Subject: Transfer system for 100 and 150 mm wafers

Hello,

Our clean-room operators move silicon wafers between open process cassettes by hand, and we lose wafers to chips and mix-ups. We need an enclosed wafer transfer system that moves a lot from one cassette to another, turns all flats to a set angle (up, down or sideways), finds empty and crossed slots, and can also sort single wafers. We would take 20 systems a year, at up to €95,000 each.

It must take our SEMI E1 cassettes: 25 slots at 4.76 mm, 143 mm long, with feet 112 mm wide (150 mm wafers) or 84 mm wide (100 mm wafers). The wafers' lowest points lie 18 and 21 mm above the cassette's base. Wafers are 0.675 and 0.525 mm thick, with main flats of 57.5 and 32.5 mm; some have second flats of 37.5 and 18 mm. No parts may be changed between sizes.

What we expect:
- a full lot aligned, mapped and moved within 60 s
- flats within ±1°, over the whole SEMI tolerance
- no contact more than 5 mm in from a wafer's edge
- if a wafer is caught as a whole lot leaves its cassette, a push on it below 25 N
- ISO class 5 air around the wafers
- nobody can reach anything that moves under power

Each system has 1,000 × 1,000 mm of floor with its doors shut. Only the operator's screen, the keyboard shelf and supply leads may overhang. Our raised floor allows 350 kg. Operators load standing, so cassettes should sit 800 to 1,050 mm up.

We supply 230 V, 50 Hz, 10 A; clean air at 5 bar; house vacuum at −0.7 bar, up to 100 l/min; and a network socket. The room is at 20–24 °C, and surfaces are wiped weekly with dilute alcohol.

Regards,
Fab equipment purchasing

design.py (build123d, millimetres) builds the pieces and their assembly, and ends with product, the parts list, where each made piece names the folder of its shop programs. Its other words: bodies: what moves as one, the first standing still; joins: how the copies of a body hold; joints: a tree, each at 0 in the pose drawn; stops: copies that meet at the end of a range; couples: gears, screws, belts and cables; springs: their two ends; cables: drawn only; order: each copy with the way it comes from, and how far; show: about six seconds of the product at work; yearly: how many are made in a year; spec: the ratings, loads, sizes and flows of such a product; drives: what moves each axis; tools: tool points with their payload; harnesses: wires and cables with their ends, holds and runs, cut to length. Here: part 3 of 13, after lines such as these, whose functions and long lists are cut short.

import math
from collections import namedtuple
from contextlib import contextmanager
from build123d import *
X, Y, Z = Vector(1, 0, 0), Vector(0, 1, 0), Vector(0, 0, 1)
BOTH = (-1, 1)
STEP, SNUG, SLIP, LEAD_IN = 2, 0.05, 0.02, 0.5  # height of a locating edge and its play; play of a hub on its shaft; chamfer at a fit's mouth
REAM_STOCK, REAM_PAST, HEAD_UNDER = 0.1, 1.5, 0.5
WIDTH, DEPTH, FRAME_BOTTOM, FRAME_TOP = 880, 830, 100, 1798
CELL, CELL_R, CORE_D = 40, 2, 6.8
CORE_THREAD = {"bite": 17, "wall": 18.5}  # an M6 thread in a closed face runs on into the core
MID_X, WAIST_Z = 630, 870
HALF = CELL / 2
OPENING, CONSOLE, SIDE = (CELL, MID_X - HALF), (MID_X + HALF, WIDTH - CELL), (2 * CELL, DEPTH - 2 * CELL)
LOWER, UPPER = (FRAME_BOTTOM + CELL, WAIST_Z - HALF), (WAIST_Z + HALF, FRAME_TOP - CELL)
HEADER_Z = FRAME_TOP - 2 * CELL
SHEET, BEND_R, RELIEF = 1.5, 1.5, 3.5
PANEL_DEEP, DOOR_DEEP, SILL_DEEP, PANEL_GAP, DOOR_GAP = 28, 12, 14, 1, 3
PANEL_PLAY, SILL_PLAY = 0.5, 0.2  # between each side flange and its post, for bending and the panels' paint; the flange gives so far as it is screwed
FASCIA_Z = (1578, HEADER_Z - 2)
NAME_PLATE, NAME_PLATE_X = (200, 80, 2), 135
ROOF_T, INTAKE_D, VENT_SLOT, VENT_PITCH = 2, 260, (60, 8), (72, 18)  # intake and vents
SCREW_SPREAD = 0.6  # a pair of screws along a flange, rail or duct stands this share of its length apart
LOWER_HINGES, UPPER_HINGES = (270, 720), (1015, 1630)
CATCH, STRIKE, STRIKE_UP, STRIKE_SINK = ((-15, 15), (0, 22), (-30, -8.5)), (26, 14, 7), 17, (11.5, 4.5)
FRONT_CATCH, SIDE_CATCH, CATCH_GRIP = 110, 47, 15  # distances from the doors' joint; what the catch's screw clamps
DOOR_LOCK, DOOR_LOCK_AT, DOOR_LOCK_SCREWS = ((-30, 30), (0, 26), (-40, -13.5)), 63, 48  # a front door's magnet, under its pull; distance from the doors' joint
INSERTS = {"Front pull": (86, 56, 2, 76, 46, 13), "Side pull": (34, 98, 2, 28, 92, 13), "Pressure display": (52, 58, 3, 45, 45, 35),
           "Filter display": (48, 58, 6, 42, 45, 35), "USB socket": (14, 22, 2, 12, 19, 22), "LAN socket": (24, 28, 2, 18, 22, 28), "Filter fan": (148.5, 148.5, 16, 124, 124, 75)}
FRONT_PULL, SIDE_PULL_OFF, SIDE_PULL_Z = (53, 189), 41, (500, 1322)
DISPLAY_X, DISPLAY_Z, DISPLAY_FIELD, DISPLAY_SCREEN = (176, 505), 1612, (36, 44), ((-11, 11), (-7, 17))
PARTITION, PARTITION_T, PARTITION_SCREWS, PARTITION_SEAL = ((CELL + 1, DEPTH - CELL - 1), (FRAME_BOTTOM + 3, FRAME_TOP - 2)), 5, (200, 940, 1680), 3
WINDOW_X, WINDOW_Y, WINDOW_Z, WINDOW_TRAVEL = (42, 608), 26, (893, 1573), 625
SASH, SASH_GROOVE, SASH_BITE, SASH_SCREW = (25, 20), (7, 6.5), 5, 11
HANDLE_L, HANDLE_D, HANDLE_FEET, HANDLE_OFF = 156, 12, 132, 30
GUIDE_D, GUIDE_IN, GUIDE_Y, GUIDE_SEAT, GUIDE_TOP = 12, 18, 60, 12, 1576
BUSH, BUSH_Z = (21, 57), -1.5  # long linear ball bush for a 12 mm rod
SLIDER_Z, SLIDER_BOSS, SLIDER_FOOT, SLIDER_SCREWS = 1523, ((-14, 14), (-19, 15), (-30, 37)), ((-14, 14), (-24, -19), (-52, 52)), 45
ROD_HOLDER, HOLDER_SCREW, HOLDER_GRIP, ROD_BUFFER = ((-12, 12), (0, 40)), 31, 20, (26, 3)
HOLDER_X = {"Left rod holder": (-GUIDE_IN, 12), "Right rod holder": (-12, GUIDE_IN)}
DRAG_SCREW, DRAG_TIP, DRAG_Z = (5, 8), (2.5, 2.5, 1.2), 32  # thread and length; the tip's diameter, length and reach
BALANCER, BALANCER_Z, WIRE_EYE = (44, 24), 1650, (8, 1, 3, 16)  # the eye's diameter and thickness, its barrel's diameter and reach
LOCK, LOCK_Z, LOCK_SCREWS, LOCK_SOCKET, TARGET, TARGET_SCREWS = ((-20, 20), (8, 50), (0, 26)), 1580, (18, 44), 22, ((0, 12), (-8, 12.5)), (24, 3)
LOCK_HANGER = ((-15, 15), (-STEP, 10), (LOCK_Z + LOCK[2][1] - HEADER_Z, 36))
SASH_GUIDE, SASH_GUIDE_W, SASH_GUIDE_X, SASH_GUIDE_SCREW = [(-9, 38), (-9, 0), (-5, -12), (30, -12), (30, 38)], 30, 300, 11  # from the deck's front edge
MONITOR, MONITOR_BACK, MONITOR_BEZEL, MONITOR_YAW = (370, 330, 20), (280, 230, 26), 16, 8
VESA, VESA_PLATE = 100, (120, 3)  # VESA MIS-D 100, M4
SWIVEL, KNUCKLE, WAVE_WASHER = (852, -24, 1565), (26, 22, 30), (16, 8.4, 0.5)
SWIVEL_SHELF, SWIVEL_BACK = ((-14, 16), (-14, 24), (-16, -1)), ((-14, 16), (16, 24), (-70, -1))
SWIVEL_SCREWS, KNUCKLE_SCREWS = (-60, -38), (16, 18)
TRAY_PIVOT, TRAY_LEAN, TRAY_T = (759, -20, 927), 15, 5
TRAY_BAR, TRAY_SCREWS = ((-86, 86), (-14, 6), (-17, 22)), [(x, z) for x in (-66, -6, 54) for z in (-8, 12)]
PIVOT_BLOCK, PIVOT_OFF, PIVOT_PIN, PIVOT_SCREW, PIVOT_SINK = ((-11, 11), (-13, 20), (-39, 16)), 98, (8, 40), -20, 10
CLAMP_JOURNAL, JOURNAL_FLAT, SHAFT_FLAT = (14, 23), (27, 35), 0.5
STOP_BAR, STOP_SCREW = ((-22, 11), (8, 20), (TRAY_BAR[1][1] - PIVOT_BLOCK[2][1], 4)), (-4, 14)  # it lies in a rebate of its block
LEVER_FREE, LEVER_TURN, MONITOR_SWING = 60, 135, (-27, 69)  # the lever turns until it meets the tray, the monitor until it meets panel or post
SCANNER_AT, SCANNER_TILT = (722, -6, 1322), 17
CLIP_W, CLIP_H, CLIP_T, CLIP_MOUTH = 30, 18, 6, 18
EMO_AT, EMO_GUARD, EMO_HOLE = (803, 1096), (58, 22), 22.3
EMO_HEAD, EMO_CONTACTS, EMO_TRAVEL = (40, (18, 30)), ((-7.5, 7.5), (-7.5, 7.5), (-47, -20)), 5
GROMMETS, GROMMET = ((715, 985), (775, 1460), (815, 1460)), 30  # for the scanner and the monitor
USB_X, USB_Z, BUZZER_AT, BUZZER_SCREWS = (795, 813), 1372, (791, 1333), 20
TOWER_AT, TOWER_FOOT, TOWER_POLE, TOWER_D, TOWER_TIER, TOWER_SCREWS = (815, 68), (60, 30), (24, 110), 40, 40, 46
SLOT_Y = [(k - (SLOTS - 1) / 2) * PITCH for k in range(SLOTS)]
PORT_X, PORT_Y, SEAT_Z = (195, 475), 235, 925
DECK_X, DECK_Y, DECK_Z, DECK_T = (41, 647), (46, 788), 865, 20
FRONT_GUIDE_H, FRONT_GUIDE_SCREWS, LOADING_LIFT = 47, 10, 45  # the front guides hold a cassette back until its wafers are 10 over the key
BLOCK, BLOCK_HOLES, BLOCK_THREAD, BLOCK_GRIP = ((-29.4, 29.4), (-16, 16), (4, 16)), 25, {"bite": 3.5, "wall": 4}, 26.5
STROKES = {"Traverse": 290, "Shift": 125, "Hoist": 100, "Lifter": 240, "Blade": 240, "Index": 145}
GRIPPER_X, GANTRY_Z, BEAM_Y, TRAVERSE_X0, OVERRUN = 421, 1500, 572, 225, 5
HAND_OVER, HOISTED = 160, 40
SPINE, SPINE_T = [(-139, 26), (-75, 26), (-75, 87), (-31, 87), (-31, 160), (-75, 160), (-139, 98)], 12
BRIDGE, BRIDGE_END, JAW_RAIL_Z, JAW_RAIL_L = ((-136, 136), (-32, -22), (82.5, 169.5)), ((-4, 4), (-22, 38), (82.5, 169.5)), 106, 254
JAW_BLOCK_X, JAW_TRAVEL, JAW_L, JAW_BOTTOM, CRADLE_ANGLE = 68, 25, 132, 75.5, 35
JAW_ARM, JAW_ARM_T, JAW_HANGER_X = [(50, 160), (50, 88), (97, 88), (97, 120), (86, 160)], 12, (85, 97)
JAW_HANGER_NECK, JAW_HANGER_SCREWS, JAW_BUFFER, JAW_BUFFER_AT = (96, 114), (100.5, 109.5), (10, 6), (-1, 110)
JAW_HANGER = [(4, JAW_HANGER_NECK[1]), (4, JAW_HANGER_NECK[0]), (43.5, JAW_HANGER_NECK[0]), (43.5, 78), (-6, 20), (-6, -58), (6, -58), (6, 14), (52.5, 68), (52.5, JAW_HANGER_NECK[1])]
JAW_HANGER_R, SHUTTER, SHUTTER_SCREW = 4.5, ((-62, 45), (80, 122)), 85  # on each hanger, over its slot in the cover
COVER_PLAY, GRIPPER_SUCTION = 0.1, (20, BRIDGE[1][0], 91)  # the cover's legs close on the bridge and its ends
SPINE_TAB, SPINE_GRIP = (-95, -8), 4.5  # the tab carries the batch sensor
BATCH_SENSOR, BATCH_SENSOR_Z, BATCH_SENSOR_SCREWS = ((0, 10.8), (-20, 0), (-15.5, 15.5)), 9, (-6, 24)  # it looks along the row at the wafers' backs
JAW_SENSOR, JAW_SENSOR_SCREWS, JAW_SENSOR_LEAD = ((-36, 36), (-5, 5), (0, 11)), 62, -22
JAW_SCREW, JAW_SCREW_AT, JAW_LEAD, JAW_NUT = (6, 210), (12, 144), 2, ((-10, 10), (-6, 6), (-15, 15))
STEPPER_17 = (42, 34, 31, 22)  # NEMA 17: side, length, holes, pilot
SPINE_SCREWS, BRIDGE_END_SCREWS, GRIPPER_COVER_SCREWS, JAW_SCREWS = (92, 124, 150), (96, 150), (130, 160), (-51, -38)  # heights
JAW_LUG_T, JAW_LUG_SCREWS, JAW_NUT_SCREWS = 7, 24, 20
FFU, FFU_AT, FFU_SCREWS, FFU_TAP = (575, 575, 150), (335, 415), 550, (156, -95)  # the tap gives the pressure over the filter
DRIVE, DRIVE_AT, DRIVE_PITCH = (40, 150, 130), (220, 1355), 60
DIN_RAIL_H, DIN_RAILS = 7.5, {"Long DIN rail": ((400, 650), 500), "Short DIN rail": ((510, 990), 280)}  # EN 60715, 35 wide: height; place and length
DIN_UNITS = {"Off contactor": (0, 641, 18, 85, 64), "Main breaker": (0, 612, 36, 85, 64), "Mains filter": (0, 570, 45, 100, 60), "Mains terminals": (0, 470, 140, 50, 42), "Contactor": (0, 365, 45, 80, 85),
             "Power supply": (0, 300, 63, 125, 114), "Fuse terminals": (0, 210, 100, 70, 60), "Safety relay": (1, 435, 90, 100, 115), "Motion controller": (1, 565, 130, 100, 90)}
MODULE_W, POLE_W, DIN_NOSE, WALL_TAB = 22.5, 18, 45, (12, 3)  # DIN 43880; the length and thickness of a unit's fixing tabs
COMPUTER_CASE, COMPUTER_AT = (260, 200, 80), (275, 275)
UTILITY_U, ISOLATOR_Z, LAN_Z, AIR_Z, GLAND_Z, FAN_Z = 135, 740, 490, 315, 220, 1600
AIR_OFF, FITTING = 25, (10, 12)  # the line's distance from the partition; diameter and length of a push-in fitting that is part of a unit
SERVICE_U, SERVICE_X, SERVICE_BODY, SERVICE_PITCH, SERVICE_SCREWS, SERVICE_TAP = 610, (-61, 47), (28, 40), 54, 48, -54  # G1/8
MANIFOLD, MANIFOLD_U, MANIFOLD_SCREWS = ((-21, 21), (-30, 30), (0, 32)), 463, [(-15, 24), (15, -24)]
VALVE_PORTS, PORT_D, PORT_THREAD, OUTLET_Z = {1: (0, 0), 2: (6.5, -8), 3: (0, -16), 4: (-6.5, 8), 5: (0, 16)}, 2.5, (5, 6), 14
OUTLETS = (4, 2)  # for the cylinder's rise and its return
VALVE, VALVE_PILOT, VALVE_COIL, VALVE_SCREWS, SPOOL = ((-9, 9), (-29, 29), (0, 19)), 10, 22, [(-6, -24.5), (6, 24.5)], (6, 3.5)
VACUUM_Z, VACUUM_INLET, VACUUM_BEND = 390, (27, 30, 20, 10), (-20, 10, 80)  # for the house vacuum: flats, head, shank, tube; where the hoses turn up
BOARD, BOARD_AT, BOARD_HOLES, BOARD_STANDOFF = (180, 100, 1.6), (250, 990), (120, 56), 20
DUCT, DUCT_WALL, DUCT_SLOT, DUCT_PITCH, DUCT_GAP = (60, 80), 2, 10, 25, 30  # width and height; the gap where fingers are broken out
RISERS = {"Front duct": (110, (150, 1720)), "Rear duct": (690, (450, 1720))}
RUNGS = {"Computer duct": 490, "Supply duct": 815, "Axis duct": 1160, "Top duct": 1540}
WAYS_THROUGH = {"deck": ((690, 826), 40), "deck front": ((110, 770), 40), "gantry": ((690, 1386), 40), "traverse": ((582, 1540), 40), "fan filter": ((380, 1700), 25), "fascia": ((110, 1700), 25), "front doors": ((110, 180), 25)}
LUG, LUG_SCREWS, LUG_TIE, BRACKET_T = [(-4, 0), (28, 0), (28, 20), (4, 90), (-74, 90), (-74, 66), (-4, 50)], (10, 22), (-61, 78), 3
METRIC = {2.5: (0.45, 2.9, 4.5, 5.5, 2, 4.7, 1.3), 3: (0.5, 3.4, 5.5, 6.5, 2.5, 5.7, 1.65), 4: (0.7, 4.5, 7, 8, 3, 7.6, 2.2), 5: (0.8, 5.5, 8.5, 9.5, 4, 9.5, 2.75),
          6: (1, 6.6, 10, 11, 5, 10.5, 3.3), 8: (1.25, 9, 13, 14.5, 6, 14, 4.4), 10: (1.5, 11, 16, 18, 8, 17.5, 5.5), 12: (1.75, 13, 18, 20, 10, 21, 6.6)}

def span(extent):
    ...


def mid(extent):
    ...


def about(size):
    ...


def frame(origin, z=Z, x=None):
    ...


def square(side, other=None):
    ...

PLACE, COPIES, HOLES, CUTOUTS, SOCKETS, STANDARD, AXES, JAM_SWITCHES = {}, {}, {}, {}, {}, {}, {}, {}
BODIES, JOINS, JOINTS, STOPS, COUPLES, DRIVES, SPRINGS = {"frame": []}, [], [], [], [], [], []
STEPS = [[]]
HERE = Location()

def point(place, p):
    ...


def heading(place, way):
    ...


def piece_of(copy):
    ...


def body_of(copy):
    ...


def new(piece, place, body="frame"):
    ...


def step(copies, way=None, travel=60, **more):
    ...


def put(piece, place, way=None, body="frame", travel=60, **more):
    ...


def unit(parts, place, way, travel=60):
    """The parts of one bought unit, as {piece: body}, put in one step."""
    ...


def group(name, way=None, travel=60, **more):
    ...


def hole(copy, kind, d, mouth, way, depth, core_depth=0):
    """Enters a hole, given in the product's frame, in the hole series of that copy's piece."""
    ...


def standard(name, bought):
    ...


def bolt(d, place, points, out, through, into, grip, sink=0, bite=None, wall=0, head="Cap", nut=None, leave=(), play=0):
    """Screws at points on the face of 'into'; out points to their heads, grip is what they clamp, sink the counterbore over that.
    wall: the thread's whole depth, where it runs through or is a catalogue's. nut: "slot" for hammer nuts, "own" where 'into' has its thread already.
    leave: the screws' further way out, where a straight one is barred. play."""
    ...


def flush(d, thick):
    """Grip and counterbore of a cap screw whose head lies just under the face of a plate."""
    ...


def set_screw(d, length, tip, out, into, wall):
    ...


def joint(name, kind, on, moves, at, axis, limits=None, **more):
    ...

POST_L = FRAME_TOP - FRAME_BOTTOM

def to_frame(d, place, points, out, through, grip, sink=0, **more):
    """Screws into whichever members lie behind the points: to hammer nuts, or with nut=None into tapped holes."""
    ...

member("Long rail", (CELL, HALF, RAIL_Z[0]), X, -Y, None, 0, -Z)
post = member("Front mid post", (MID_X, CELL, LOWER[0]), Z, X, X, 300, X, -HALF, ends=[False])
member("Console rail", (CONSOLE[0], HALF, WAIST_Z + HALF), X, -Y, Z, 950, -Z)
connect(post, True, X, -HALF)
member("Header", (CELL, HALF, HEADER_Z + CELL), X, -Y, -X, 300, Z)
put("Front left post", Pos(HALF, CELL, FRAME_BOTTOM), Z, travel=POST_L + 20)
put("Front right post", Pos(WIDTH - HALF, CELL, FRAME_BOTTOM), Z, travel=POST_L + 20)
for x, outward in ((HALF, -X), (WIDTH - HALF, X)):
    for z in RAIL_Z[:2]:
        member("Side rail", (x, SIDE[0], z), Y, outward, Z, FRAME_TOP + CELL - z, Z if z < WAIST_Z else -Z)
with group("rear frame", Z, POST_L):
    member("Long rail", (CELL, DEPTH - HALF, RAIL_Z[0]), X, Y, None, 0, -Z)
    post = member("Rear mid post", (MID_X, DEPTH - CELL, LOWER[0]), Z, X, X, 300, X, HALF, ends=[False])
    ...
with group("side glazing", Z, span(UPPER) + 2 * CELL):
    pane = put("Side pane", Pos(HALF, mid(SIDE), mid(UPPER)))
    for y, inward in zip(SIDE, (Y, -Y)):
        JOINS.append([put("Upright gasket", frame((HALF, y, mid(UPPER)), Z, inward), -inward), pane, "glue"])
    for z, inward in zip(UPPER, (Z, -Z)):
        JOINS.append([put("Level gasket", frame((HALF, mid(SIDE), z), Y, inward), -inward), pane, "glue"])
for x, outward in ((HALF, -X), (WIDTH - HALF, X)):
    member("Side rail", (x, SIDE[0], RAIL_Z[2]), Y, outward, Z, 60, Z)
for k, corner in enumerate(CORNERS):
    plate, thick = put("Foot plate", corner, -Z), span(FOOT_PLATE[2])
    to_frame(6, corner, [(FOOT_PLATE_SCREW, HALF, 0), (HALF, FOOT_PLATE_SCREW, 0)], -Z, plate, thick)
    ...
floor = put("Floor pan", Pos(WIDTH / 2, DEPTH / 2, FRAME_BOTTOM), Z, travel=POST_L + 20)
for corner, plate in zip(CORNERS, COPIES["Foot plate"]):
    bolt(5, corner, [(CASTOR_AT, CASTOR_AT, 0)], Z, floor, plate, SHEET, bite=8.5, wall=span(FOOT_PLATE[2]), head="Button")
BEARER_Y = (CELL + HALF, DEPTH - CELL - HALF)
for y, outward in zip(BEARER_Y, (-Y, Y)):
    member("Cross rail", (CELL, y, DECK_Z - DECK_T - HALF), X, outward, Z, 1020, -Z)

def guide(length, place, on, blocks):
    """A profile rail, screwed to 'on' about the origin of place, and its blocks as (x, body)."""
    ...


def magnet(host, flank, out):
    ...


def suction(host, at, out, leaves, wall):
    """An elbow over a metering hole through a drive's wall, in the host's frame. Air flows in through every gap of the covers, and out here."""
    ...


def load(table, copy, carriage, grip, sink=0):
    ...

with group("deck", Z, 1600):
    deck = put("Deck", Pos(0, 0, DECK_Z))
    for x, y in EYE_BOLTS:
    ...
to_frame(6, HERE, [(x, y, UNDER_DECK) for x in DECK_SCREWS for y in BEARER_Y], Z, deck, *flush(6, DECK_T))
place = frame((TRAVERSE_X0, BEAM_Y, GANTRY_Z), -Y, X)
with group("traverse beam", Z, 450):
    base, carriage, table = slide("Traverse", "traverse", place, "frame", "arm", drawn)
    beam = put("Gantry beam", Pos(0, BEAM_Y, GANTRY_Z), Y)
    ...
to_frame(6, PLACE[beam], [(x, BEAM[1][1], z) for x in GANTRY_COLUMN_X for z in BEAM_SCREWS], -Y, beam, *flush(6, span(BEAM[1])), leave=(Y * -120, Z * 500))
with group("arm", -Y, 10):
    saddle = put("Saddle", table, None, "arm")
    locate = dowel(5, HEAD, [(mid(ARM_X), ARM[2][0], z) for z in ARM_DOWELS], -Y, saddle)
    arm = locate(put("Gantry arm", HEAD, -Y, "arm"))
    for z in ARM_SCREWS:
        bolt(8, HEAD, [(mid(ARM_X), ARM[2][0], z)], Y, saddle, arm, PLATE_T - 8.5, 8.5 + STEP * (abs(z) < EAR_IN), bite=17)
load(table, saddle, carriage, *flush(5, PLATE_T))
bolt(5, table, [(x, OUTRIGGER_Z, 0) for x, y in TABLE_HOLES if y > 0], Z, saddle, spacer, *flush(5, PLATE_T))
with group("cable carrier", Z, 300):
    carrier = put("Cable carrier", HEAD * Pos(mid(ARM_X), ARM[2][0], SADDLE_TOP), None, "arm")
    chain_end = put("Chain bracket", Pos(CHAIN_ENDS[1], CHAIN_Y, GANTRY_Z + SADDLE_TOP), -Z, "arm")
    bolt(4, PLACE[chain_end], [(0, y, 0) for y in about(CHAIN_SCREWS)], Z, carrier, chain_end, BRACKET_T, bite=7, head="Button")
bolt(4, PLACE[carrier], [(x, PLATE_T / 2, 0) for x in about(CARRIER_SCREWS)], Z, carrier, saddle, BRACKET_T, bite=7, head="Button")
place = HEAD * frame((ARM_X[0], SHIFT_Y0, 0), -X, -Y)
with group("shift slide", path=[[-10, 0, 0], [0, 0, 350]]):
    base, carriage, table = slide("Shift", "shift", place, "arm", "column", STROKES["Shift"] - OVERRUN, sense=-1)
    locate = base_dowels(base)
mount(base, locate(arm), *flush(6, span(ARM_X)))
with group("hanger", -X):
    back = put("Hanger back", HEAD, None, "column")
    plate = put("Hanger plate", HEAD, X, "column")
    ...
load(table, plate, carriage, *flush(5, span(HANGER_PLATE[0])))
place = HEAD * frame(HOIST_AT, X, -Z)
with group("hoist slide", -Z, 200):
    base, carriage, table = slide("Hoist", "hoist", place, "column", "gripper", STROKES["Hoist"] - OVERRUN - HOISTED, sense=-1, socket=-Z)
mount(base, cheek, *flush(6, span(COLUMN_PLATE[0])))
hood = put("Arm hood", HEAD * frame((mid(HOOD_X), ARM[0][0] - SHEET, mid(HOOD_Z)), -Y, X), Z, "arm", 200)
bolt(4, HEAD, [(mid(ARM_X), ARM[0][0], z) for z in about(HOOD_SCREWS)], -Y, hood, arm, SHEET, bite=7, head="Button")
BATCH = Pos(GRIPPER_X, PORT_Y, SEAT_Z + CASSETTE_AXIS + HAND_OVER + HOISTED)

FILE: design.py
with group("gripper", path=[[30, 0, 0], [0, 110, 0], [-190, 0, 0], [0, 0, 700]]):
    spine = put("Gripper spine", BATCH, None, "gripper")
    bridge = put("Gripper bridge", BATCH, Y, "gripper")
    bolt(5, BATCH, [(0, SPINE[3][0], z) for z in SPINE_SCREWS], Y, bridge, spine, 4, 5, bite=12)
    runners = guide(JAW_RAIL_L, BATCH * frame((0, BRIDGE[1][1], JAW_RAIL_Z), Y, X), bridge, [(-JAW_BLOCK_X, "left jaw"), (JAW_BLOCK_X, "right jaw")])
    gauge = put("Jaw position sensor", BATCH * frame((JAW_BLOCK_X, BRIDGE[1][1], JAW_SCREW_AT[1]), Y, X), Y, "gripper")
    bolt(3, PLACE[gauge], [(x, 0, 0) for x in about(JAW_SENSOR_SCREWS)], Z, gauge, bridge, *flush(3, span(JAW_SENSOR[2])), wall=span(BRIDGE[1]))
    hole(bridge, "clearance", 8, point(PLACE[gauge], (JAW_SENSOR_LEAD, 0, 0)), -Y, span(BRIDGE[1]))
    suction(bridge, GRIPPER_SUCTION, -Y, X, span(BRIDGE[1]))
    arms = []
    for s, runner, hand in zip(BOTH, runners, ("left", "right")):
        if s < 0:
            arms.append(put("Left jaw arm", BATCH, Y, "left jaw"))
        else:
            with group("right jaw arm", Y):
                arms.append(put("Right jaw arm", BATCH, None, "right jaw"))
                magnet(arms[-1], point(BATCH, (JAW_BLOCK_X, -JAW_ARM_T / 2 - STEP, JAW_SCREW_AT[1])), -Y)
        bolt(3, PLACE[runner], [(x, y, BLOCK[2][1]) for x, y in square(BLOCK_HOLES)], Z, arms[-1], runner, *flush(3, JAW_ARM_T), **BLOCK_THREAD)
    spindle = BATCH * frame((STEPPER_17[1] / 2, *JAW_SCREW_AT), X, Y)
    with group("jaw drive", Y):
        case, screw = unit({"Jaw motor": "gripper", "Jaw screw": "jaw screw"}, spindle, None)
        lug = put("Jaw motor lug", BATCH * Pos(STEPPER_17[1] / 2, *JAW_SCREW_AT), X, "gripper", 100)
        bolt(3, spindle, [(x, y, 0) for x, y in square(STEPPER_17[2])], Z, lug, case, 4, 3, bite=4, wall=4.5)
        nuts = [put(f"{hand.title()} jaw nut", BATCH * Pos(s * JAW_BLOCK_X, *JAW_SCREW_AT), X * s, hand + " jaw") for s, hand in zip(BOTH, ("left", "right"))]
    bolt(3, BATCH, [((STEPPER_17[1] + JAW_LUG_T) / 2, BRIDGE[1][1], JAW_SCREW_AT[1] + z) for z in about(JAW_LUG_SCREWS)], -Y, bridge, lug, span(BRIDGE[1]))
    for nut, arm in zip(nuts, arms):
        bolt(3, PLACE[nut], [(0, JAW_NUT[1][0], z) for z in about(JAW_NUT_SCREWS)], Y, nut, arm, span(JAW_NUT[1]), bite=8, wall=JAW_ARM_T + STEP)
    ends = []
    for s, arm, name in zip(BOTH, arms, ("left jaw", "jaws")):
        with group(name + " stop", X * s):
            ends.append(put("Bridge end", BATCH * Pos(s * (BRIDGE[0][1] - BRIDGE_END[0][1]), 0, 0), None, "gripper"))
            buffer = put("Jaw buffer", PLACE[ends[-1]] * frame((-s * BRIDGE_END[0][1], *JAW_BUFFER_AT), X * -s), X * -s, "gripper")
            JOINS.append([buffer, ends[-1], "glue"])
        bolt(4, PLACE[ends[-1]], [(0, BRIDGE[1][1], z) for z in BRIDGE_END_SCREWS], -Y, bridge, ends[-1], span(BRIDGE[1]))
        STOPS.append({"joint": name, "at": JAW_TRAVEL, "between": [arm, buffer]})
    cover = put("Gripper cover", BATCH * frame((0, BRIDGE_END[1][1] + SHEET, mid(BRIDGE[2])), Y, Z), Y, "gripper", 80)
    for end in ends:
        bolt(3, PLACE[end], [(0, BRIDGE_END[1][1], z) for z in GRIPPER_COVER_SCREWS], Y, cover, end, SHEET, bite=5, head="Button")
    # The hangers leave by the cover's back and reach round under it, so that its floor is whole below rail, blocks and screw.
    for s, arm in zip(BOTH, arms):
        with group(body_of(arm) + " hanger", Y):
            link, limb = put("Jaw hanger", BATCH * Pos(s * mid(JAW_HANGER_X), 0, 0), None, body_of(arm)), JAW_HANGER[2][0]
            shutter = put("Jaw shutter", PLACE[link] * frame((0, limb - BRACKET_T / 2, 0), Y * -s, X * s), -Y, body_of(arm))
            bolt(3, PLACE[link], [(0, limb, SHUTTER_SCREW)], Y, link, shutter, JAW_HANGER[-1][0] - limb, bite=BRACKET_T, wall=BRACKET_T)
        bolt(4, PLACE[link], [(0, JAW_HANGER[0][0], z) for z in JAW_HANGER_SCREWS], Y, link, arm, JAW_HANGER[-1][0] - JAW_HANGER[0][0], wall=JAW_ARM_T - STEP)
        jaw = put("Jaw", BATCH * Rot(0, 0, 90 - 90 * s), X * -s, body_of(arm), 20)
        bolt(4, PLACE[jaw], [(JAW_HANGER_X[0], 0, z) for z in JAW_SCREWS], X, link, jaw, span(JAW_HANGER_X))
load(table, spine, carriage, SPINE_GRIP, SPINE_T - SPINE_GRIP)
# The batch sensor sees any wafer at the jaws' level, in the jaws or on combs or blade. It is read before and after each hand-over, and at power-up before anything moves
batch_sensor = put("Batch sensor", BATCH * Pos(SPINE_T / 2, SPINE[1][0], BATCH_SENSOR_Z), X, "gripper")
bolt(3, PLACE[batch_sensor], [(0, BATCH_SENSOR_SCREWS[0], z) for z in about(BATCH_SENSOR_SCREWS[1])], X, batch_sensor, spine, span(BATCH_SENSOR[0]))
# -25 holds 100 mm wafers, 0 holds 150 mm wafers, +25 is open. The position sensor reads the whole stroke, so the jaws need no homing run
joint("jaws", "slide", "gripper", "right jaw", PLACE[nuts[1]].position, X, (-JAW_TRAVEL, JAW_TRAVEL))
joint("jaw screw", "hinge", "gripper", "jaw screw", spindle.position, -X)
joint("left jaw", "slide", "gripper", "left jaw", PLACE[nuts[0]].position, -X, (-JAW_TRAVEL, JAW_TRAVEL))
COUPLES += [{"follows": "jaw screw", "drive": "jaws", "ratio": 360 / JAW_LEAD, "between": [screw, nuts[1]], "unit": True},
            {"follows": "left jaw", "drive": "jaw screw", "ratio": JAW_LEAD / 360, "between": [nuts[0], screw], "unit": True}]
DRIVES.append({"joint": "jaws", "by": [case, screw], "rated": 45, "peak": 110, "speed": 25, "brake": False})

# ---- The work: two cassettes, and a lot of 25 wafers on its way from the one to the other
for x, nest in zip(PORT_X, COPIES["Cassette nest"]):
    JOINS.append([put("Cassette", Pos(x, PORT_Y, SEAT_Z), path=[[0, 0, LOADING_LIFT], [0, -400, 0]]), nest, "rests"])

step([new("Wafer", BATCH * frame((0, y, 0), Y, Z), "batch" if y else "middle wafer") for y in SLOT_Y], path=[[0, 160, 0], [-200, 0, 0], [0, 0, 700]],
     aside={copy: [s * JAW_TRAVEL, 0, 0] for s, hand in zip(BOTH, ("left", "right")) for copy in BODIES[hand + " jaw"]})
TO_INPUT, TO_OUTPUT = (x - GRIPPER_X for x in PORT_X)
# Once the jaws are open the wafers sink by their own weight, on the combs, into the cassette; a single one rides on the blade.
for body in ("batch", "middle wafer"):
    joint(body, "slide", "gripper", body, BATCH.position, Z, (-HAND_OVER, 0), lifts_off=True, holds_by=["Jaw-1", BODIES[body][0]], after={"traverse": TO_OUTPUT, "hoist": -HOISTED, "jaws": JAW_TRAVEL})

# ---- Electrical bay, on the partition behind the side doors
BAY_X = CONSOLE[0] + PARTITION_T
BAY = frame((BAY_X, 0, 0), X, Y)
partition = put("Partition", BAY, Z, travel=POST_L)
to_frame(5, BAY, [(u, v, -PARTITION_T) for u in BEARER_Y for v in PARTITION_SCREWS], Z, partition, PARTITION_T, head="Button")
JOINS.append([put("Partition seal", BAY * Pos(mid(PARTITION[0]), PARTITION[1][1], 0), Z), partition, "glue"])
for k in range(len(STROKES) + 1):
    drive = put("Servo drive", BAY * Pos(DRIVE_AT[0] + k * DRIVE_PITCH, DRIVE_AT[1], 0), X, travel=250)
    bolt(4, PLACE[drive], [(0, y, 0) for y in about(DRIVE[1] + WALL_TAB[0])], Z, drive, partition, WALL_TAB[1], bite=5, wall=PARTITION_T, head="Button")
rails = [put(piece, BAY * Pos(*at, 0), X, travel=250) for piece, (at, _) in DIN_RAILS.items()]
for rail, (_, length) in zip(rails, DIN_RAILS.values()):
    bolt(4, PLACE[rail], [(x, 0, 0) for x in about(SCREW_SPREAD * length)], Z, rail, partition, 1, bite=5, wall=PARTITION_T, head="Button")
for piece, (k, u, *_) in DIN_UNITS.items():
    JOINS.append([put(piece, BAY * Pos(u, PLACE[rails[k]].position.Z, DIN_RAIL_H), X, travel=250), rails[k], "snap"])
computer = put("Computer", BAY * Pos(*COMPUTER_AT, 0), X, travel=250)
bolt(4, PLACE[computer], [(0, y, 0) for y in about(COMPUTER_CASE[1] + WALL_TAB[0])], Z, computer, partition, WALL_TAB[1], bite=5, wall=PARTITION_T, head="Button", leave=[X * 250])
service_unit = put("Air service unit", BAY * Pos(SERVICE_U, AIR_Z, 0), X, travel=250)
bolt(5, PLACE[service_unit], [(0, y, 0) for y in about(SERVICE_SCREWS)], Z, service_unit, partition, WALL_TAB[1], bite=5, wall=PARTITION_T, head="Button", leave=[X * 250])
# The manifold's three galleries are drilled from its end, the outlets from its top behind them, and each port from the valve's face.
place = BAY * Pos(MANIFOLD_U, AIR_Z, 0)
with group("valve block", X, 250):
    manifold, (_, end), (_, top), (_, face) = put("Valve manifold", place), *MANIFOLD
    drillings = [("Push-in fitting 6" if n == 1 else "Exhaust throttle", (end, VALVE_PORTS[n][1], AIR_OFF), X, [VALVE_PORTS[n]]) for n in (1, 3, 5)]
    drillings += [("Push-in fitting 4", (VALVE_PORTS[n][0], top, OUTLET_Z), Y, [VALVE_PORTS[n]]) for n in OUTLETS]
    for piece, mouth, out, ports in drillings:
        hole(manifold, "thread", PORT_THREAD[0], point(place, mouth), -heading(place, out), PORT_THREAD[1], math.dist(mouth[:2], ports[0]) + PORT_D)
        for at in ports:
            hole(manifold, "passage", PORT_D, point(place, (*at, face)), -X, face - mouth[2], face - mouth[2])
        put(piece, place * frame(mouth, out), heading(place, out), travel=20)
    valve = put("Solenoid valve", place * Pos(0, 0, face), X)
    bolt(3, PLACE[valve], [(x, y, 0) for x, y in VALVE_SCREWS], Z, valve, manifold, span(VALVE[2]))
bolt(4, place, [(x, y, 0) for x, y in MANIFOLD_SCREWS], Z, manifold, partition, face - STEP, STEP, bite=PARTITION_T, wall=PARTITION_T, leave=[X * 250])
place = BAY * Pos(*BOARD_AT, BOARD_STANDOFF)
standoffs = [put("Board standoff", place * Pos(x, y, -BOARD_STANDOFF), X, travel=250) for x, y in square(*BOARD_HOLES)]
for copy in standoffs:
    hole(partition, "thread", 3, PLACE[copy].position, -X, PARTITION_T)
board = put("Interface board", place, X, travel=250)
bolt(3, place, [(x, y, 0) for x, y in square(*BOARD_HOLES)], Z, [], standoffs[0], BOARD[2], bite=5, head="Button", nut="own")
for at, d in WAYS_THROUGH.values():
    hole(partition, "seat", d, point(BAY, (*at, 0)), -X, PARTITION_T)
    JOINS.append([put(f"Partition grommet {d}", BAY * Pos(*at, 0), X, travel=250), partition, "snap"])
BETWEEN_RISERS = (RISERS["Front duct"][0] + DUCT[0] / 2, RISERS["Rear duct"][0] - DUCT[0] / 2)
DUCTS = {piece: (BAY * Pos(u, mid(vs), 0) * Rot(0, 0, 90), span(vs)) for piece, (u, vs) in RISERS.items()}
DUCTS |= {piece: (BAY * Pos(mid(BETWEEN_RISERS), v, 0), span(BETWEEN_RISERS)) for piece, v in RUNGS.items()}
for piece, (place, length) in DUCTS.items():
    put(piece, place, path=[[100, 0, 0], [0, 0, POST_L]] if piece in RISERS else [[250, 0, 0]])
    bolt(4, place, [(x, 0, 0) for x in about(SCREW_SPREAD * length)], Z, [], partition, DUCT_WALL, bite=4, wall=PARTITION_T, head="Button")

# ---- Window: it slides down behind the lower doors on two rods. Two spring balancers carry it, and two nylon-tipped screws drag on the rods so that it stays where it is left.
GUIDE_X = (OPENING[0] + GUIDE_IN, OPENING[1] - GUIDE_IN)
SASH_TOP = Pos(mid(WINDOW_X), WINDOW_Y, WINDOW_Z[1] - SASH[0] / 2)
with group("window", path=[[0, 0, GUIDE_SEAT + 3], [0, -150, 0]]):
    pane = put("Window pane", Pos(mid(WINDOW_X), WINDOW_Y, mid(WINDOW_Z)), None, "window")
    for piece, along, across, extent in (("Stile gasket", Z, X, WINDOW_X), ("Rail gasket", X, Z, WINDOW_Z)):
        for inward in (across, -across):
            JOINS.append([put(piece, PLACE[pane] * frame(inward * (SASH[0] - span(extent) / 2), along, inward), -inward, "window"), pane, "glue"])
    rails = [put(piece, frame((mid(WINDOW_X), WINDOW_Y, z), X, inward), -inward, "window") for piece, z, inward in zip(("Sash bottom rail", "Sash top rail"), WINDOW_Z, (Z, -Z))]
    for piece, x, guide_x, inward in zip(("Left stile", "Right stile"), WINDOW_X, GUIDE_X, (X, -X)):
        stile = put(piece, frame((x, WINDOW_Y, mid(WINDOW_Z)), Z, inward), -inward, "window")
        for rail, z in zip(rails, (WINDOW_Z[0] + SASH_SCREW, WINDOW_Z[1] - SASH_SCREW)):
            bolt(5, HERE, [Vector(x, WINDOW_Y, z) + inward * SASH[0]], -inward, stile, rail, *flush(5, SASH[0]), bite=11)
        slider = put("Window slider", Pos(guide_x, GUIDE_Y, SLIDER_Z), Y, "window")
        put("Wire eye", PLACE[slider] * frame((0, SLIDER_FOOT[1][1], SLIDER_SCREWS), Y, Z), Y, "window")
        for z, under_head in ((-SLIDER_SCREWS, 0), (SLIDER_SCREWS, WIRE_EYE[1])):
            bolt(4, PLACE[slider], [(0, SLIDER_FOOT[1][0], z)], Y, slider, stile, span(SLIDER_FOOT[1]) + under_head, bite=6, head="Button")
        hole(slider, "clearance", GUIDE_D + 1, point(PLACE[slider], (0, 0, SLIDER_BOSS[2][1])), -Z, SLIDER_BOSS[2][1] - BUSH_Z - BUSH[1] / 2)
        JOINS.append([put("Window bush", PLACE[slider] * Pos(0, 0, BUSH_Z), -Z, "window", 90), slider, "glue"])
        put("Window rod", Pos(guide_x, GUIDE_Y, DECK_Z - GUIDE_SEAT), -Z, travel=100)
        drag = point(PLACE[slider], (0, 0, DRAG_Z))
        hole(slider, "thread", DRAG_SCREW[0], drag + inward * SLIDER_BOSS[0][1], -inward, SLIDER_BOSS[0][1])
        unit({"Drag screw": "window", "Drag screw tip": "window"}, frame(drag + inward * GUIDE_D / 2, inward), inward, 20)
        JOINS.append([put("Window buffer", Pos(guide_x, GUIDE_Y, DECK_Z), -Z), deck, "glue"])
    handle = put("Window handle", SASH_TOP * Pos(0, -SASH[1] / 2, 0), -Y, "window")
    bolt(4, PLACE[handle], [(s * HANDLE_FEET / 2, 0, 0) for s in BOTH], Y, rails[1], handle, *flush(4, SASH[1]), bite=10)
    target = put("Interlock target", SASH_TOP * Pos(0, SASH[1] / 2, 0), Y, "window")
    bolt(4, PLACE[target], [(x, 0, TARGET_SCREWS[1]) for x in about(TARGET_SCREWS[0])], Y, target, rails[1], *flush(4, span(TARGET[0])), bite=9, play=1)  # it is set against the lock's face
for piece, x, s in zip(HOLDER_X, GUIDE_X, BOTH):
    top = Pos(x, GUIDE_Y, SLIDER_Z + SLIDER_BOSS[2][1] + ROD_BUFFER[1])
    buffer = put("Window buffer", top * Pos(0, 0, -ROD_BUFFER[1]), Z)
    holder = put(piece, top, Z)
    JOINS.append([buffer, holder, "glue"])
    to_frame(5, top, [(s * GUIDE_IN, 0, HOLDER_SCREW)], X * -s, holder, HOLDER_GRIP, span(HOLDER_X[piece]) - HOLDER_GRIP)
    balancer = put("Spring balancer", frame((x + s * GUIDE_IN, GUIDE_Y, BALANCER_Z), X * -s), X * -s)
    to_frame(5, PLACE[balancer], [(0, 0, 0)], Z, balancer, 20, sink=BALANCER[1] - 20)
# A guide on the deck backs the shut window's lower rail, and the lock hangs from the header, in line with the pull on it.
pad = put("Window guide", Pos(SASH_GUIDE_X, DECK_Y[0], DECK_Z), path=[[0, 0, 60], [0, 20, 0], [0, 0, 950]])
bolt(6, PLACE[pad], [(0, SASH_GUIDE_SCREW, 0)], Z, pad, deck, 20, SASH_GUIDE[0][1] - 20)  # to 1 N m only, for the plastic's sake
with group("window lock", path=[[0, 60, 0], [0, 0, 250]]):
    lock_hanger = put("Lock hanger", Pos(mid(WINDOW_X), CELL, HEADER_Z))
    lock = put("Window interlock", Pos(mid(WINDOW_X), 0, LOCK_Z), -Z)
    bolt(4, PLACE[lock], [(x, LOCK_SCREWS[1], LOCK[2][1]) for x in about(LOCK_SCREWS[0])], -Z, lock, lock_hanger, *flush(4, LOCK_Z + LOCK[2][1] - WINDOW_Z[1]))
to_frame(6, PLACE[lock_hanger], [(0, 0, HALF)], Y, lock_hanger, LOCK_HANGER[1][1])

# ---- Panels and doors. A wall's x runs to the right as seen from outside, its y up, its z outward.
FRONT, RIGHT, REAR, LEFT = frame((0, 0, 0), -Y, X), frame((WIDTH, 0, 0), X, Y), frame((WIDTH, DEPTH, 0), Y, -X), frame((0, DEPTH, 0), -X, -Y)
LOW, HIGH = [(a + PANEL_GAP, b - PANEL_GAP) for a, b in (LOWER, UPPER)]
REAR_WIDE, REAR_NARROW = [(WIDTH - b, WIDTH - a) for a, b in (OPENING, CONSOLE)]
# Wall, extent across, extent up
PANELS = {"Rear upper panel": (REAR, REAR_WIDE, HIGH), "Rear lower panel": (REAR, REAR_WIDE, LOW), "Fan panel": (REAR, REAR_NARROW, HIGH), "Utility panel": (REAR, REAR_NARROW, LOW),
          "Left panel": (LEFT, SIDE, LOW), "Narrow panel": (FRONT, CONSOLE, LOW), "Control panel": (FRONT, CONSOLE, (UPPER[0] + CELL + PANEL_GAP, HEADER_Z - PANEL_GAP)),
          "Fascia": (FRONT, OPENING, FASCIA_Z)}
SERVICE_PANELS = ("Rear upper panel", "Rear lower panel")


def clip_in(piece, place, panel):
    wide, high = INSERTS[piece][3:5]
    at = (PLACE[panel].inverse() * place).position
    CUTOUTS.setdefault(piece_of(panel), []).append((round(at.X, 2), round(at.Y, 2), wide, high))
    parts = [piece, piece + " screen"] if "display" in piece else [piece, "Front pull pocket"] if piece == "Front pull" else [piece]
    shell, *inner = unit(dict.fromkeys(parts, body_of(panel)), place, heading(place, Z), 100)
    JOINS.extend([[shell, panel, "snap"], *([part, shell, "glue"] for part in inner if "screen" in part)])


def through_panel(parts, nut, d, place, panel):
    """A round unit in a hole of the panel, with its own nut behind."""
    out = heading(place, Z)
    hole(panel, "clearance", d, place.position, -out, SHEET)
    unit(parts, place, out, 80)
    put(nut, place * Pos(0, 0, -SHEET), -out)


def fit_out(piece, wall, panel):
    if piece == "Fascia":
        for display, u in zip(("Pressure display", "Filter display"), DISPLAY_X):
            clip_in(display, wall * Pos(u, DISPLAY_Z, 0), panel)
    if piece == "Control panel":
        for u in USB_X:
            clip_in("USB socket", wall * Pos(u, USB_Z, 0), panel)
        through_panel({"Emergency stop body": "frame", "Emergency stop head": "stop button"}, "Emergency stop nut", EMO_HOLE, wall * Pos(*EMO_AT, 0), panel)
        for at in GROMMETS:
            hole(panel, "seat", GROMMET, point(wall, (*at, 0)), Y, SHEET)
            JOINS.append([put("Grommet", wall * Pos(*at, 0), -Y), panel, "snap"])
        buzzer = put("Buzzer", wall * Pos(*BUZZER_AT, -SHEET), Y)
        bolt(3, PLACE[buzzer], [(s * BUZZER_SCREWS / 2, 0, 0) for s in BOTH], Z, panel, buzzer, SHEET, bite=5, wall=6, head="Button")
        clip = put("Scanner clip", SCANNER, -Y)
        bolt(3, SCANNER, [(s * (CLIP_W + CLIP_T) / 2, CLIP_T, 0) for s in BOTH], Y, panel, clip, SHEET, bite=9, head="Button")
    if piece == "Fan panel":
        clip_in("Filter fan", wall * Pos(UTILITY_U, FAN_Z, 0), panel)
    if piece == "Utility panel":
        clip_in("LAN socket", wall * Pos(UTILITY_U, LAN_Z, 0), panel)
        through_panel({"Isolator plate": "frame", "Isolator knob": "frame"}, "Isolator switch", EMO_HOLE, wall * Pos(UTILITY_U, ISOLATOR_Z, 0), panel)
        through_panel({"Air inlet": "frame"}, "Air inlet nut", 14.3, wall * Pos(UTILITY_U, AIR_Z, 0), panel)
        through_panel({"Vacuum inlet": "frame"}, "Vacuum inlet nut", 20.3, wall * frame((UTILITY_U, VACUUM_Z, -SHEET), -Z, -X), panel)
        through_panel({"Mains gland": "frame"}, "Mains gland nut", 20.3, wall * Pos(UTILITY_U, GLAND_Z, 0), panel)


def way_out(piece, s):
    """How the screws inside a panel's left (s = -1) or right flange are reached: from above, or through a doorway."""
    return {"Left panel": (X * (50 if s > 0 else 540), Y * -800),
            "Fascia": (X * -45 * s, Y * 85, Z * 250)}.get(piece, (X * (85 if s < 0 else -1), Y * 70, X * 200) if PANELS[piece][0] is FRONT else (X * (3 if s > 0 else -1), Y * -70, X * 260))


SCANNER = Pos(SCANNER_AT) * Rot(0, -SCANNER_TILT, 0)
for piece, (wall, us, vs) in PANELS.items():
    if piece in SERVICE_PANELS:
        continue
    place = wall * Pos(mid(us), mid(vs), 0)
    if piece in ("Fascia", "Control panel", "Fan panel", "Utility panel"):
        with group(piece.lower(), heading(wall, Z), 120):
            panel = put(piece, place)
            fit_out(piece, wall, panel)
    else:
        panel = put(piece, place, heading(wall, Z))
    for s in BOTH:
        to_frame(5, place, [(s * span(us) / 2, v, -HALF) for v in about(SCREW_SPREAD * span(vs))], X * -s, panel, SHEET + PANEL_PLAY, head="Button", leave=way_out(piece, s))
with group("sill", -Y):
    sill = put("Sill", FRONT * Pos(mid(OPENING), WAIST_Z, 0))
    JOINS.append([put("Door stop", PLACE[sill] * Pos(0, 0, -SILL_DEEP), Y), sill, "weld"])
for s in BOTH:
    to_frame(4, PLACE[sill], [(s * span(OPENING) / 2, v, -8.5) for v in (-9, 9)], X * -s, sill, SHEET + SILL_PLAY, nut=None, bite=7, head="Button", leave=(Y * 18, Z * -100, Y * -100))
JOINS.append([put("Name plate", FRONT * Pos(NAME_PLATE_X, HEADER_Z + CELL, 0), -Y), "Header-1", "glue"])
joint("window", "slide", "frame", "window", SASH_TOP.position, -Z, (0, WINDOW_TRAVEL), holds_by=["Drag screw tip-1", "Window rod-1"])
STOPS += [{"joint": "window", "at": at, "between": ["Window slider-1", buffer]} for at, buffer in ((0, "Window buffer-3"), (WINDOW_TRAVEL, "Window buffer-1"))]
joint("emergency stop", "slide", "frame", "stop button", point(FRONT, (*EMO_AT, 0)), Y, (0, EMO_TRAVEL), holds_by=["Emergency stop body-1", "Emergency stop head-1"])

# Wall, the pair's opening across and up, hinge side, heights of hinges, pull with its distance from the joint and height, the catch's distance
DOORS = {"Front left door": (FRONT, OPENING, LOWER, -1, LOWER_HINGES, "Front pull", *FRONT_PULL, FRONT_CATCH), "Front right door": (FRONT, OPENING, LOWER, 1, LOWER_HINGES, "Front pull", *FRONT_PULL, FRONT_CATCH),
         "Lower near door": (RIGHT, SIDE, LOWER, -1, LOWER_HINGES, "Side pull", SIDE_PULL_OFF, SIDE_PULL_Z[0], SIDE_CATCH), "Lower far door": (RIGHT, SIDE, LOWER, 1, LOWER_HINGES, "Side pull", SIDE_PULL_OFF, SIDE_PULL_Z[0], SIDE_CATCH),
         "Upper near door": (RIGHT, SIDE, UPPER, -1, UPPER_HINGES, "Side pull", SIDE_PULL_OFF, SIDE_PULL_Z[1], SIDE_CATCH), "Upper far door": (RIGHT, SIDE, UPPER, 1, UPPER_HINGES, "Side pull", SIDE_PULL_OFF, SIDE_PULL_Z[1], SIDE_CATCH)}
for wall, us, vs, s, *_, catch_u in DOORS.values():
    keeper = wall * Pos(mid(us) + s * catch_u, vs[wall is RIGHT], 0) * Rot(0, 0, 180 * (wall is RIGHT))
    catch = put("Door catch", keeper, heading(keeper, Y), travel=30)
    to_frame(5, keeper, [(0, 0, -HALF)], Y, catch, CATCH_GRIP, sink=span(CATCH[1]) - CATCH_GRIP)
for s in BOTH:  # the lifters run close behind the front doors, so these are locked until the axes stand still
    place = FRONT * Pos(mid(OPENING) + s * DOOR_LOCK_AT, LOWER[0], 0)
    door_lock = put("Door lock", place, heading(place, Y), travel=30)
    to_frame(5, place, [(x, 0, -HALF) for x in about(DOOR_LOCK_SCREWS)], Y, door_lock, CATCH_GRIP, sink=span(DOOR_LOCK[1]) - CATCH_GRIP)

# ---- Roof with the fan filter unit and the signal tower
ROOF = Pos(0, 0, FRAME_TOP)
with group("roof", Z, 200):
    roof = put("Roof", ROOF)
    ffu = put("Fan filter unit", ROOF * Pos(*FFU_AT, 0), -Z)
    bolt(5, PLACE[ffu], [(x, y, 0) for x, y in square(FFU_SCREWS)], Z, roof, ffu, ROOF_T, wall=11, head="Button", play=1)
    tower = unit(dict.fromkeys(("Tower foot", "Tower pole", "Green lamp", "Amber lamp", "Red lamp"), "frame"), ROOF * Pos(*TOWER_AT, ROOF_T), Z)
    bolt(4, PLACE[tower[0]], [(x, y, 0) for x, y in square(TOWER_SCREWS / math.sqrt(2))], -Z, roof, tower[0], ROOF_T, bite=6, wall=7, head="Button")
    JOINS += [[upper, lower, "press"] for lower, upper in zip(tower, tower[1:])]  # the tube is clamped in the foot and the tiers have bayonets
    hole(roof, "clearance", 14, PLACE[tower[0]].position, -Z, ROOF_T)
to_frame(8, ROOF, [(x, y, 0) for x in (HALF, WIDTH - HALF) for y in (HALF, DEPTH - HALF)], Z, roof, ROOF_T, nut=None, bite=18, head="Button")

# ---- Keyboard tray: the lever's stud clamps the journal at the bar's left end, and the bar meets the steel stop both folded and level
PIVOT = Pos(TRAY_PIVOT)
TRAY = PIVOT * Rot(TRAY_LEAN, 0, 0)
with group("tray", -Y, 100):
    bar = put("Tray bar", TRAY, None, "tray")
    tray = put("Tray", TRAY, heading(TRAY, Y), "tray")
    bolt(4, TRAY, [(x, TRAY_BAR[1][1], z) for x, z in TRAY_SCREWS], Y, tray, bar, TRAY_T, bite=13, wall=span(TRAY_BAR[1]), head="Button")
    blocks = []
    for s, piece in zip(BOTH, ("Clamp block", "Stop block")):
        end = point(PIVOT, (s * (PIVOT_OFF + PIVOT_BLOCK[0][1]), 0, 0))
        pin = put("Clamp journal" if s < 0 else "Pivot pin", frame(end, X * -s, heading(TRAY, -Z)), X * s, "tray")
        sunk, flat = PIVOT_PIN[1] - CLAMP_JOURNAL[1] + 0.5, PIVOT_PIN[0] / 2 - SHAFT_FLAT * (s < 0)
        hole(bar, "fit", PIVOT_PIN[0] + SNUG * (s > 0), point(PIVOT, (s * TRAY_BAR[0][1], 0, 0)), X * -s, sunk, sunk + REAM_PAST)
        JOINS.append([pin, bar, "glue"])
        set_screw(4, 8, point(PLACE[pin], (flat, 0, mid(JOURNAL_FLAT))), heading(TRAY, -Z), bar, -TRAY_BAR[2][0] - flat)
        blocks.append(put(piece, PIVOT * Pos(s * PIVOT_OFF, 0, 0), X * s))
        hole(blocks[-1], "fit", CLAMP_JOURNAL[0] if s < 0 else PIVOT_PIN[0] + 0.1, end - X * s * span(PIVOT_BLOCK[0]), X * s, span(PIVOT_BLOCK[0]))
    stop = put("Tray stop", PLACE[blocks[1]] * Pos(0, 0, PIVOT_BLOCK[2][1]), Y)
    bolt(6, PLACE[stop], [(*STOP_SCREW, STOP_BAR[2][0])], Z, stop, blocks[1], span(STOP_BAR[2]))
for copy in blocks:
    to_frame(6, PLACE[copy], [(0, PIVOT_BLOCK[1][1], PIVOT_SCREW)], -Y, copy, span(PIVOT_BLOCK[1]) - PIVOT_SINK, PIVOT_SINK, nut=None, **CORE_THREAD)
hole(blocks[0], "thread", 6, point(PLACE[blocks[0]], (0, 0, PIVOT_BLOCK[2][1])), -Z, PIVOT_BLOCK[2][1] - CLAMP_JOURNAL[0] / 2 + 2)
stud, _ = unit({"Lever stud": "clamp lever", "Clamp lever": "clamp lever"}, PLACE[blocks[0]] * Pos(0, 0, CLAMP_JOURNAL[0] / 2 - SNUG), Z, 20)
joint("clamp lever", "screw", "frame", "clamp lever", PLACE[stud].position, Z, (0, LEVER_TURN), pitch=METRIC[6][0])
joint("tray", "hinge", "frame", "tray", PIVOT.position, X, (0, 90 - TRAY_LEAN), holds_by=[stud, "Clamp journal-1"], after={"clamp lever": LEVER_FREE})
STOPS += [{"joint": "tray", "at": at, "between": [bar, stop]} for at in (0, 90 - TRAY_LEAN)]

# ---- Scanner, and the monitor on a friction swivel
scanner = unit(dict.fromkeys(("Scanner", "Scanner trigger", "Scanner boot"), "frame"), SCANNER, heading(SCANNER, Z), 160)[0]
JOINS.append([scanner, "Scanner clip-1", "clamp"])  # its head wedges in the clip by its own weight, and it lifts out for use
bracket = put("Monitor bracket", Pos(SWIVEL), -Y)
to_frame(6, PLACE[bracket], [(WIDTH - HALF - SWIVEL[0], SWIVEL_BACK[1][1], z) for z in SWIVEL_SCREWS], -Y, bracket, span(SWIVEL_BACK[1]), nut=None, **CORE_THREAD)
washer = put("Friction washer", Pos(SWIVEL), Z)
turned = Pos(SWIVEL) * Rot(0, 0, MONITOR_YAW)
with group("monitor", -Y, 100):
    knuckle = put("Monitor knuckle", turned, None, "monitor")
    plate = put("VESA plate", turned * frame((0, -KNUCKLE[1], KNUCKLE[2] / 2), -Y, X), heading(turned, -Y), "monitor")
    bolt(4, PLACE[plate], [(x, y, 0) for x, y in square(*KNUCKLE_SCREWS)], Z, plate, knuckle, VESA_PLATE[1], bite=9, head="Button")
    monitor, _ = unit({"Monitor": "monitor", "Monitor screen": "monitor"}, PLACE[plate] * Pos(0, 0, VESA_PLATE[1]), heading(turned, -Y))
    bolt(4, PLACE[monitor], [(x, y, 0) for x, y in square(VESA)], -Z, plate, monitor, VESA_PLATE[1], bite=9, wall=10, head="Button")
hole(knuckle, "fit", 8.1, point(turned, (0, 0, KNUCKLE[2])), -Z, KNUCKLE[2])
put(standard("Swivel spring washer", "DIN137 M8"), turned * Pos(0, 0, KNUCKLE[2]), Z)
bolt(8, turned, [(0, 0, SWIVEL_SHELF[2][1])], Z, [], bracket, KNUCKLE[2] + WAVE_WASHER[2] - SWIVEL_SHELF[2][1], bite=25, wall=span(SWIVEL_SHELF[2]))
put(standard("Swivel nut", "ISO4032 M8"), turned * frame((0, 0, SWIVEL_SHELF[2][0]), -Z), -Z, travel=12)
joint("monitor", "hinge", "frame", "monitor", turned.position, Z, MONITOR_SWING, holds_by=[washer, knuckle])


MAINS_CORD, MAINS_FLEX, MAINS_JUMPER = ("3x1.5 cable", 8), ("3x1.0 cable", 6.5), ("2x1.0 cable", 6.2)
SERVO_CABLE = ("4x0.75 + 2x0.25 + screened twisted pair 2x0.14, screened hybrid robot cable 600 V", 8)
JAW_CABLE = ("4x0.25 + screened twisted pairs 4x0.14, screened hybrid robot cable", 6)
CORE_SIZES = {"BRAKE": 0.25, **dict.fromkeys(("DATA", "SCREEN", "JAW_ENC", "+5V"), 0.14)}
SENSOR_LEAD, ROLLER_CABLE, SIGNAL_CABLE, LOGIC_CABLE = ("3x0.14 robot cable", 2.9), ("4x0.14 robot cable", 3.4), ("5x0.14 robot cable", 4.2), ("4x0.5 cable", 5.6)
PATCH, USB, HDMI, BUS_CABLE = ("Cat6 cable", 4), ("black USB cable", 4), ("black HDMI cable", 4.5), ("3x0.25 screened cable", 4.2)
TOWER_CABLE, THIN_HOSE, HOSE = ("4x0.25 cable", 4.3), ("PU hose 4x2.5", 4), ("PU hose 6x4", 6)
WIRE_D = {0.25: 1.4, 0.5: 1.7, 0.75: 2.2, 1.5: 3, 2.5: 3.6}
COLOURS = {"L": "brown", "N": "blue", "PE": "green-yellow", "+24V": "red", "+24VF": "red", "GND": "black"}
SIGNALS = ("+5V", "JAW_ENC", "DATA", "SCREEN", "WINDOW", "STO")
SPARE_COLOURS = ("white", "grey", "violet", "orange", "pink", "yellow", "green", "brown", "black")
HARNESSES = []
Hold = namedtuple("Hold", "at along out entry")

def in_duct(p):
    x, u, v = p
    if 0 < x - BAY_X < DUCT[1]:
        across = lambda offset: abs(offset) <= DUCT[0] / 2
        return next((piece for piece, (middle, vs) in RISERS.items() if across(u - middle) and vs[0] <= v <= vs[1]),
                    next((piece for piece, middle in RUNGS.items() if across(v - middle) and BETWEEN_RISERS[0] <= u <= BETWEEN_RISERS[1]), None))


def steps_of(copy, steps):
    """The list of steps in which a copy is put, and its place in that list."""
    for k, entry in enumerate(steps):
        if found := (steps, k) if copy in entry.get("put", ()) else steps_of(copy, entry.get("steps", ())):
            return found


@contextmanager
def right_after(copy):
    """What is put inside goes on as soon as that copy is in place."""
    steps, k = next(found for level in STEPS if (found := steps_of(copy, level)))
    STEPS.append([steps[k]])
    yield
    steps[k:k + 1] = STEPS.pop()
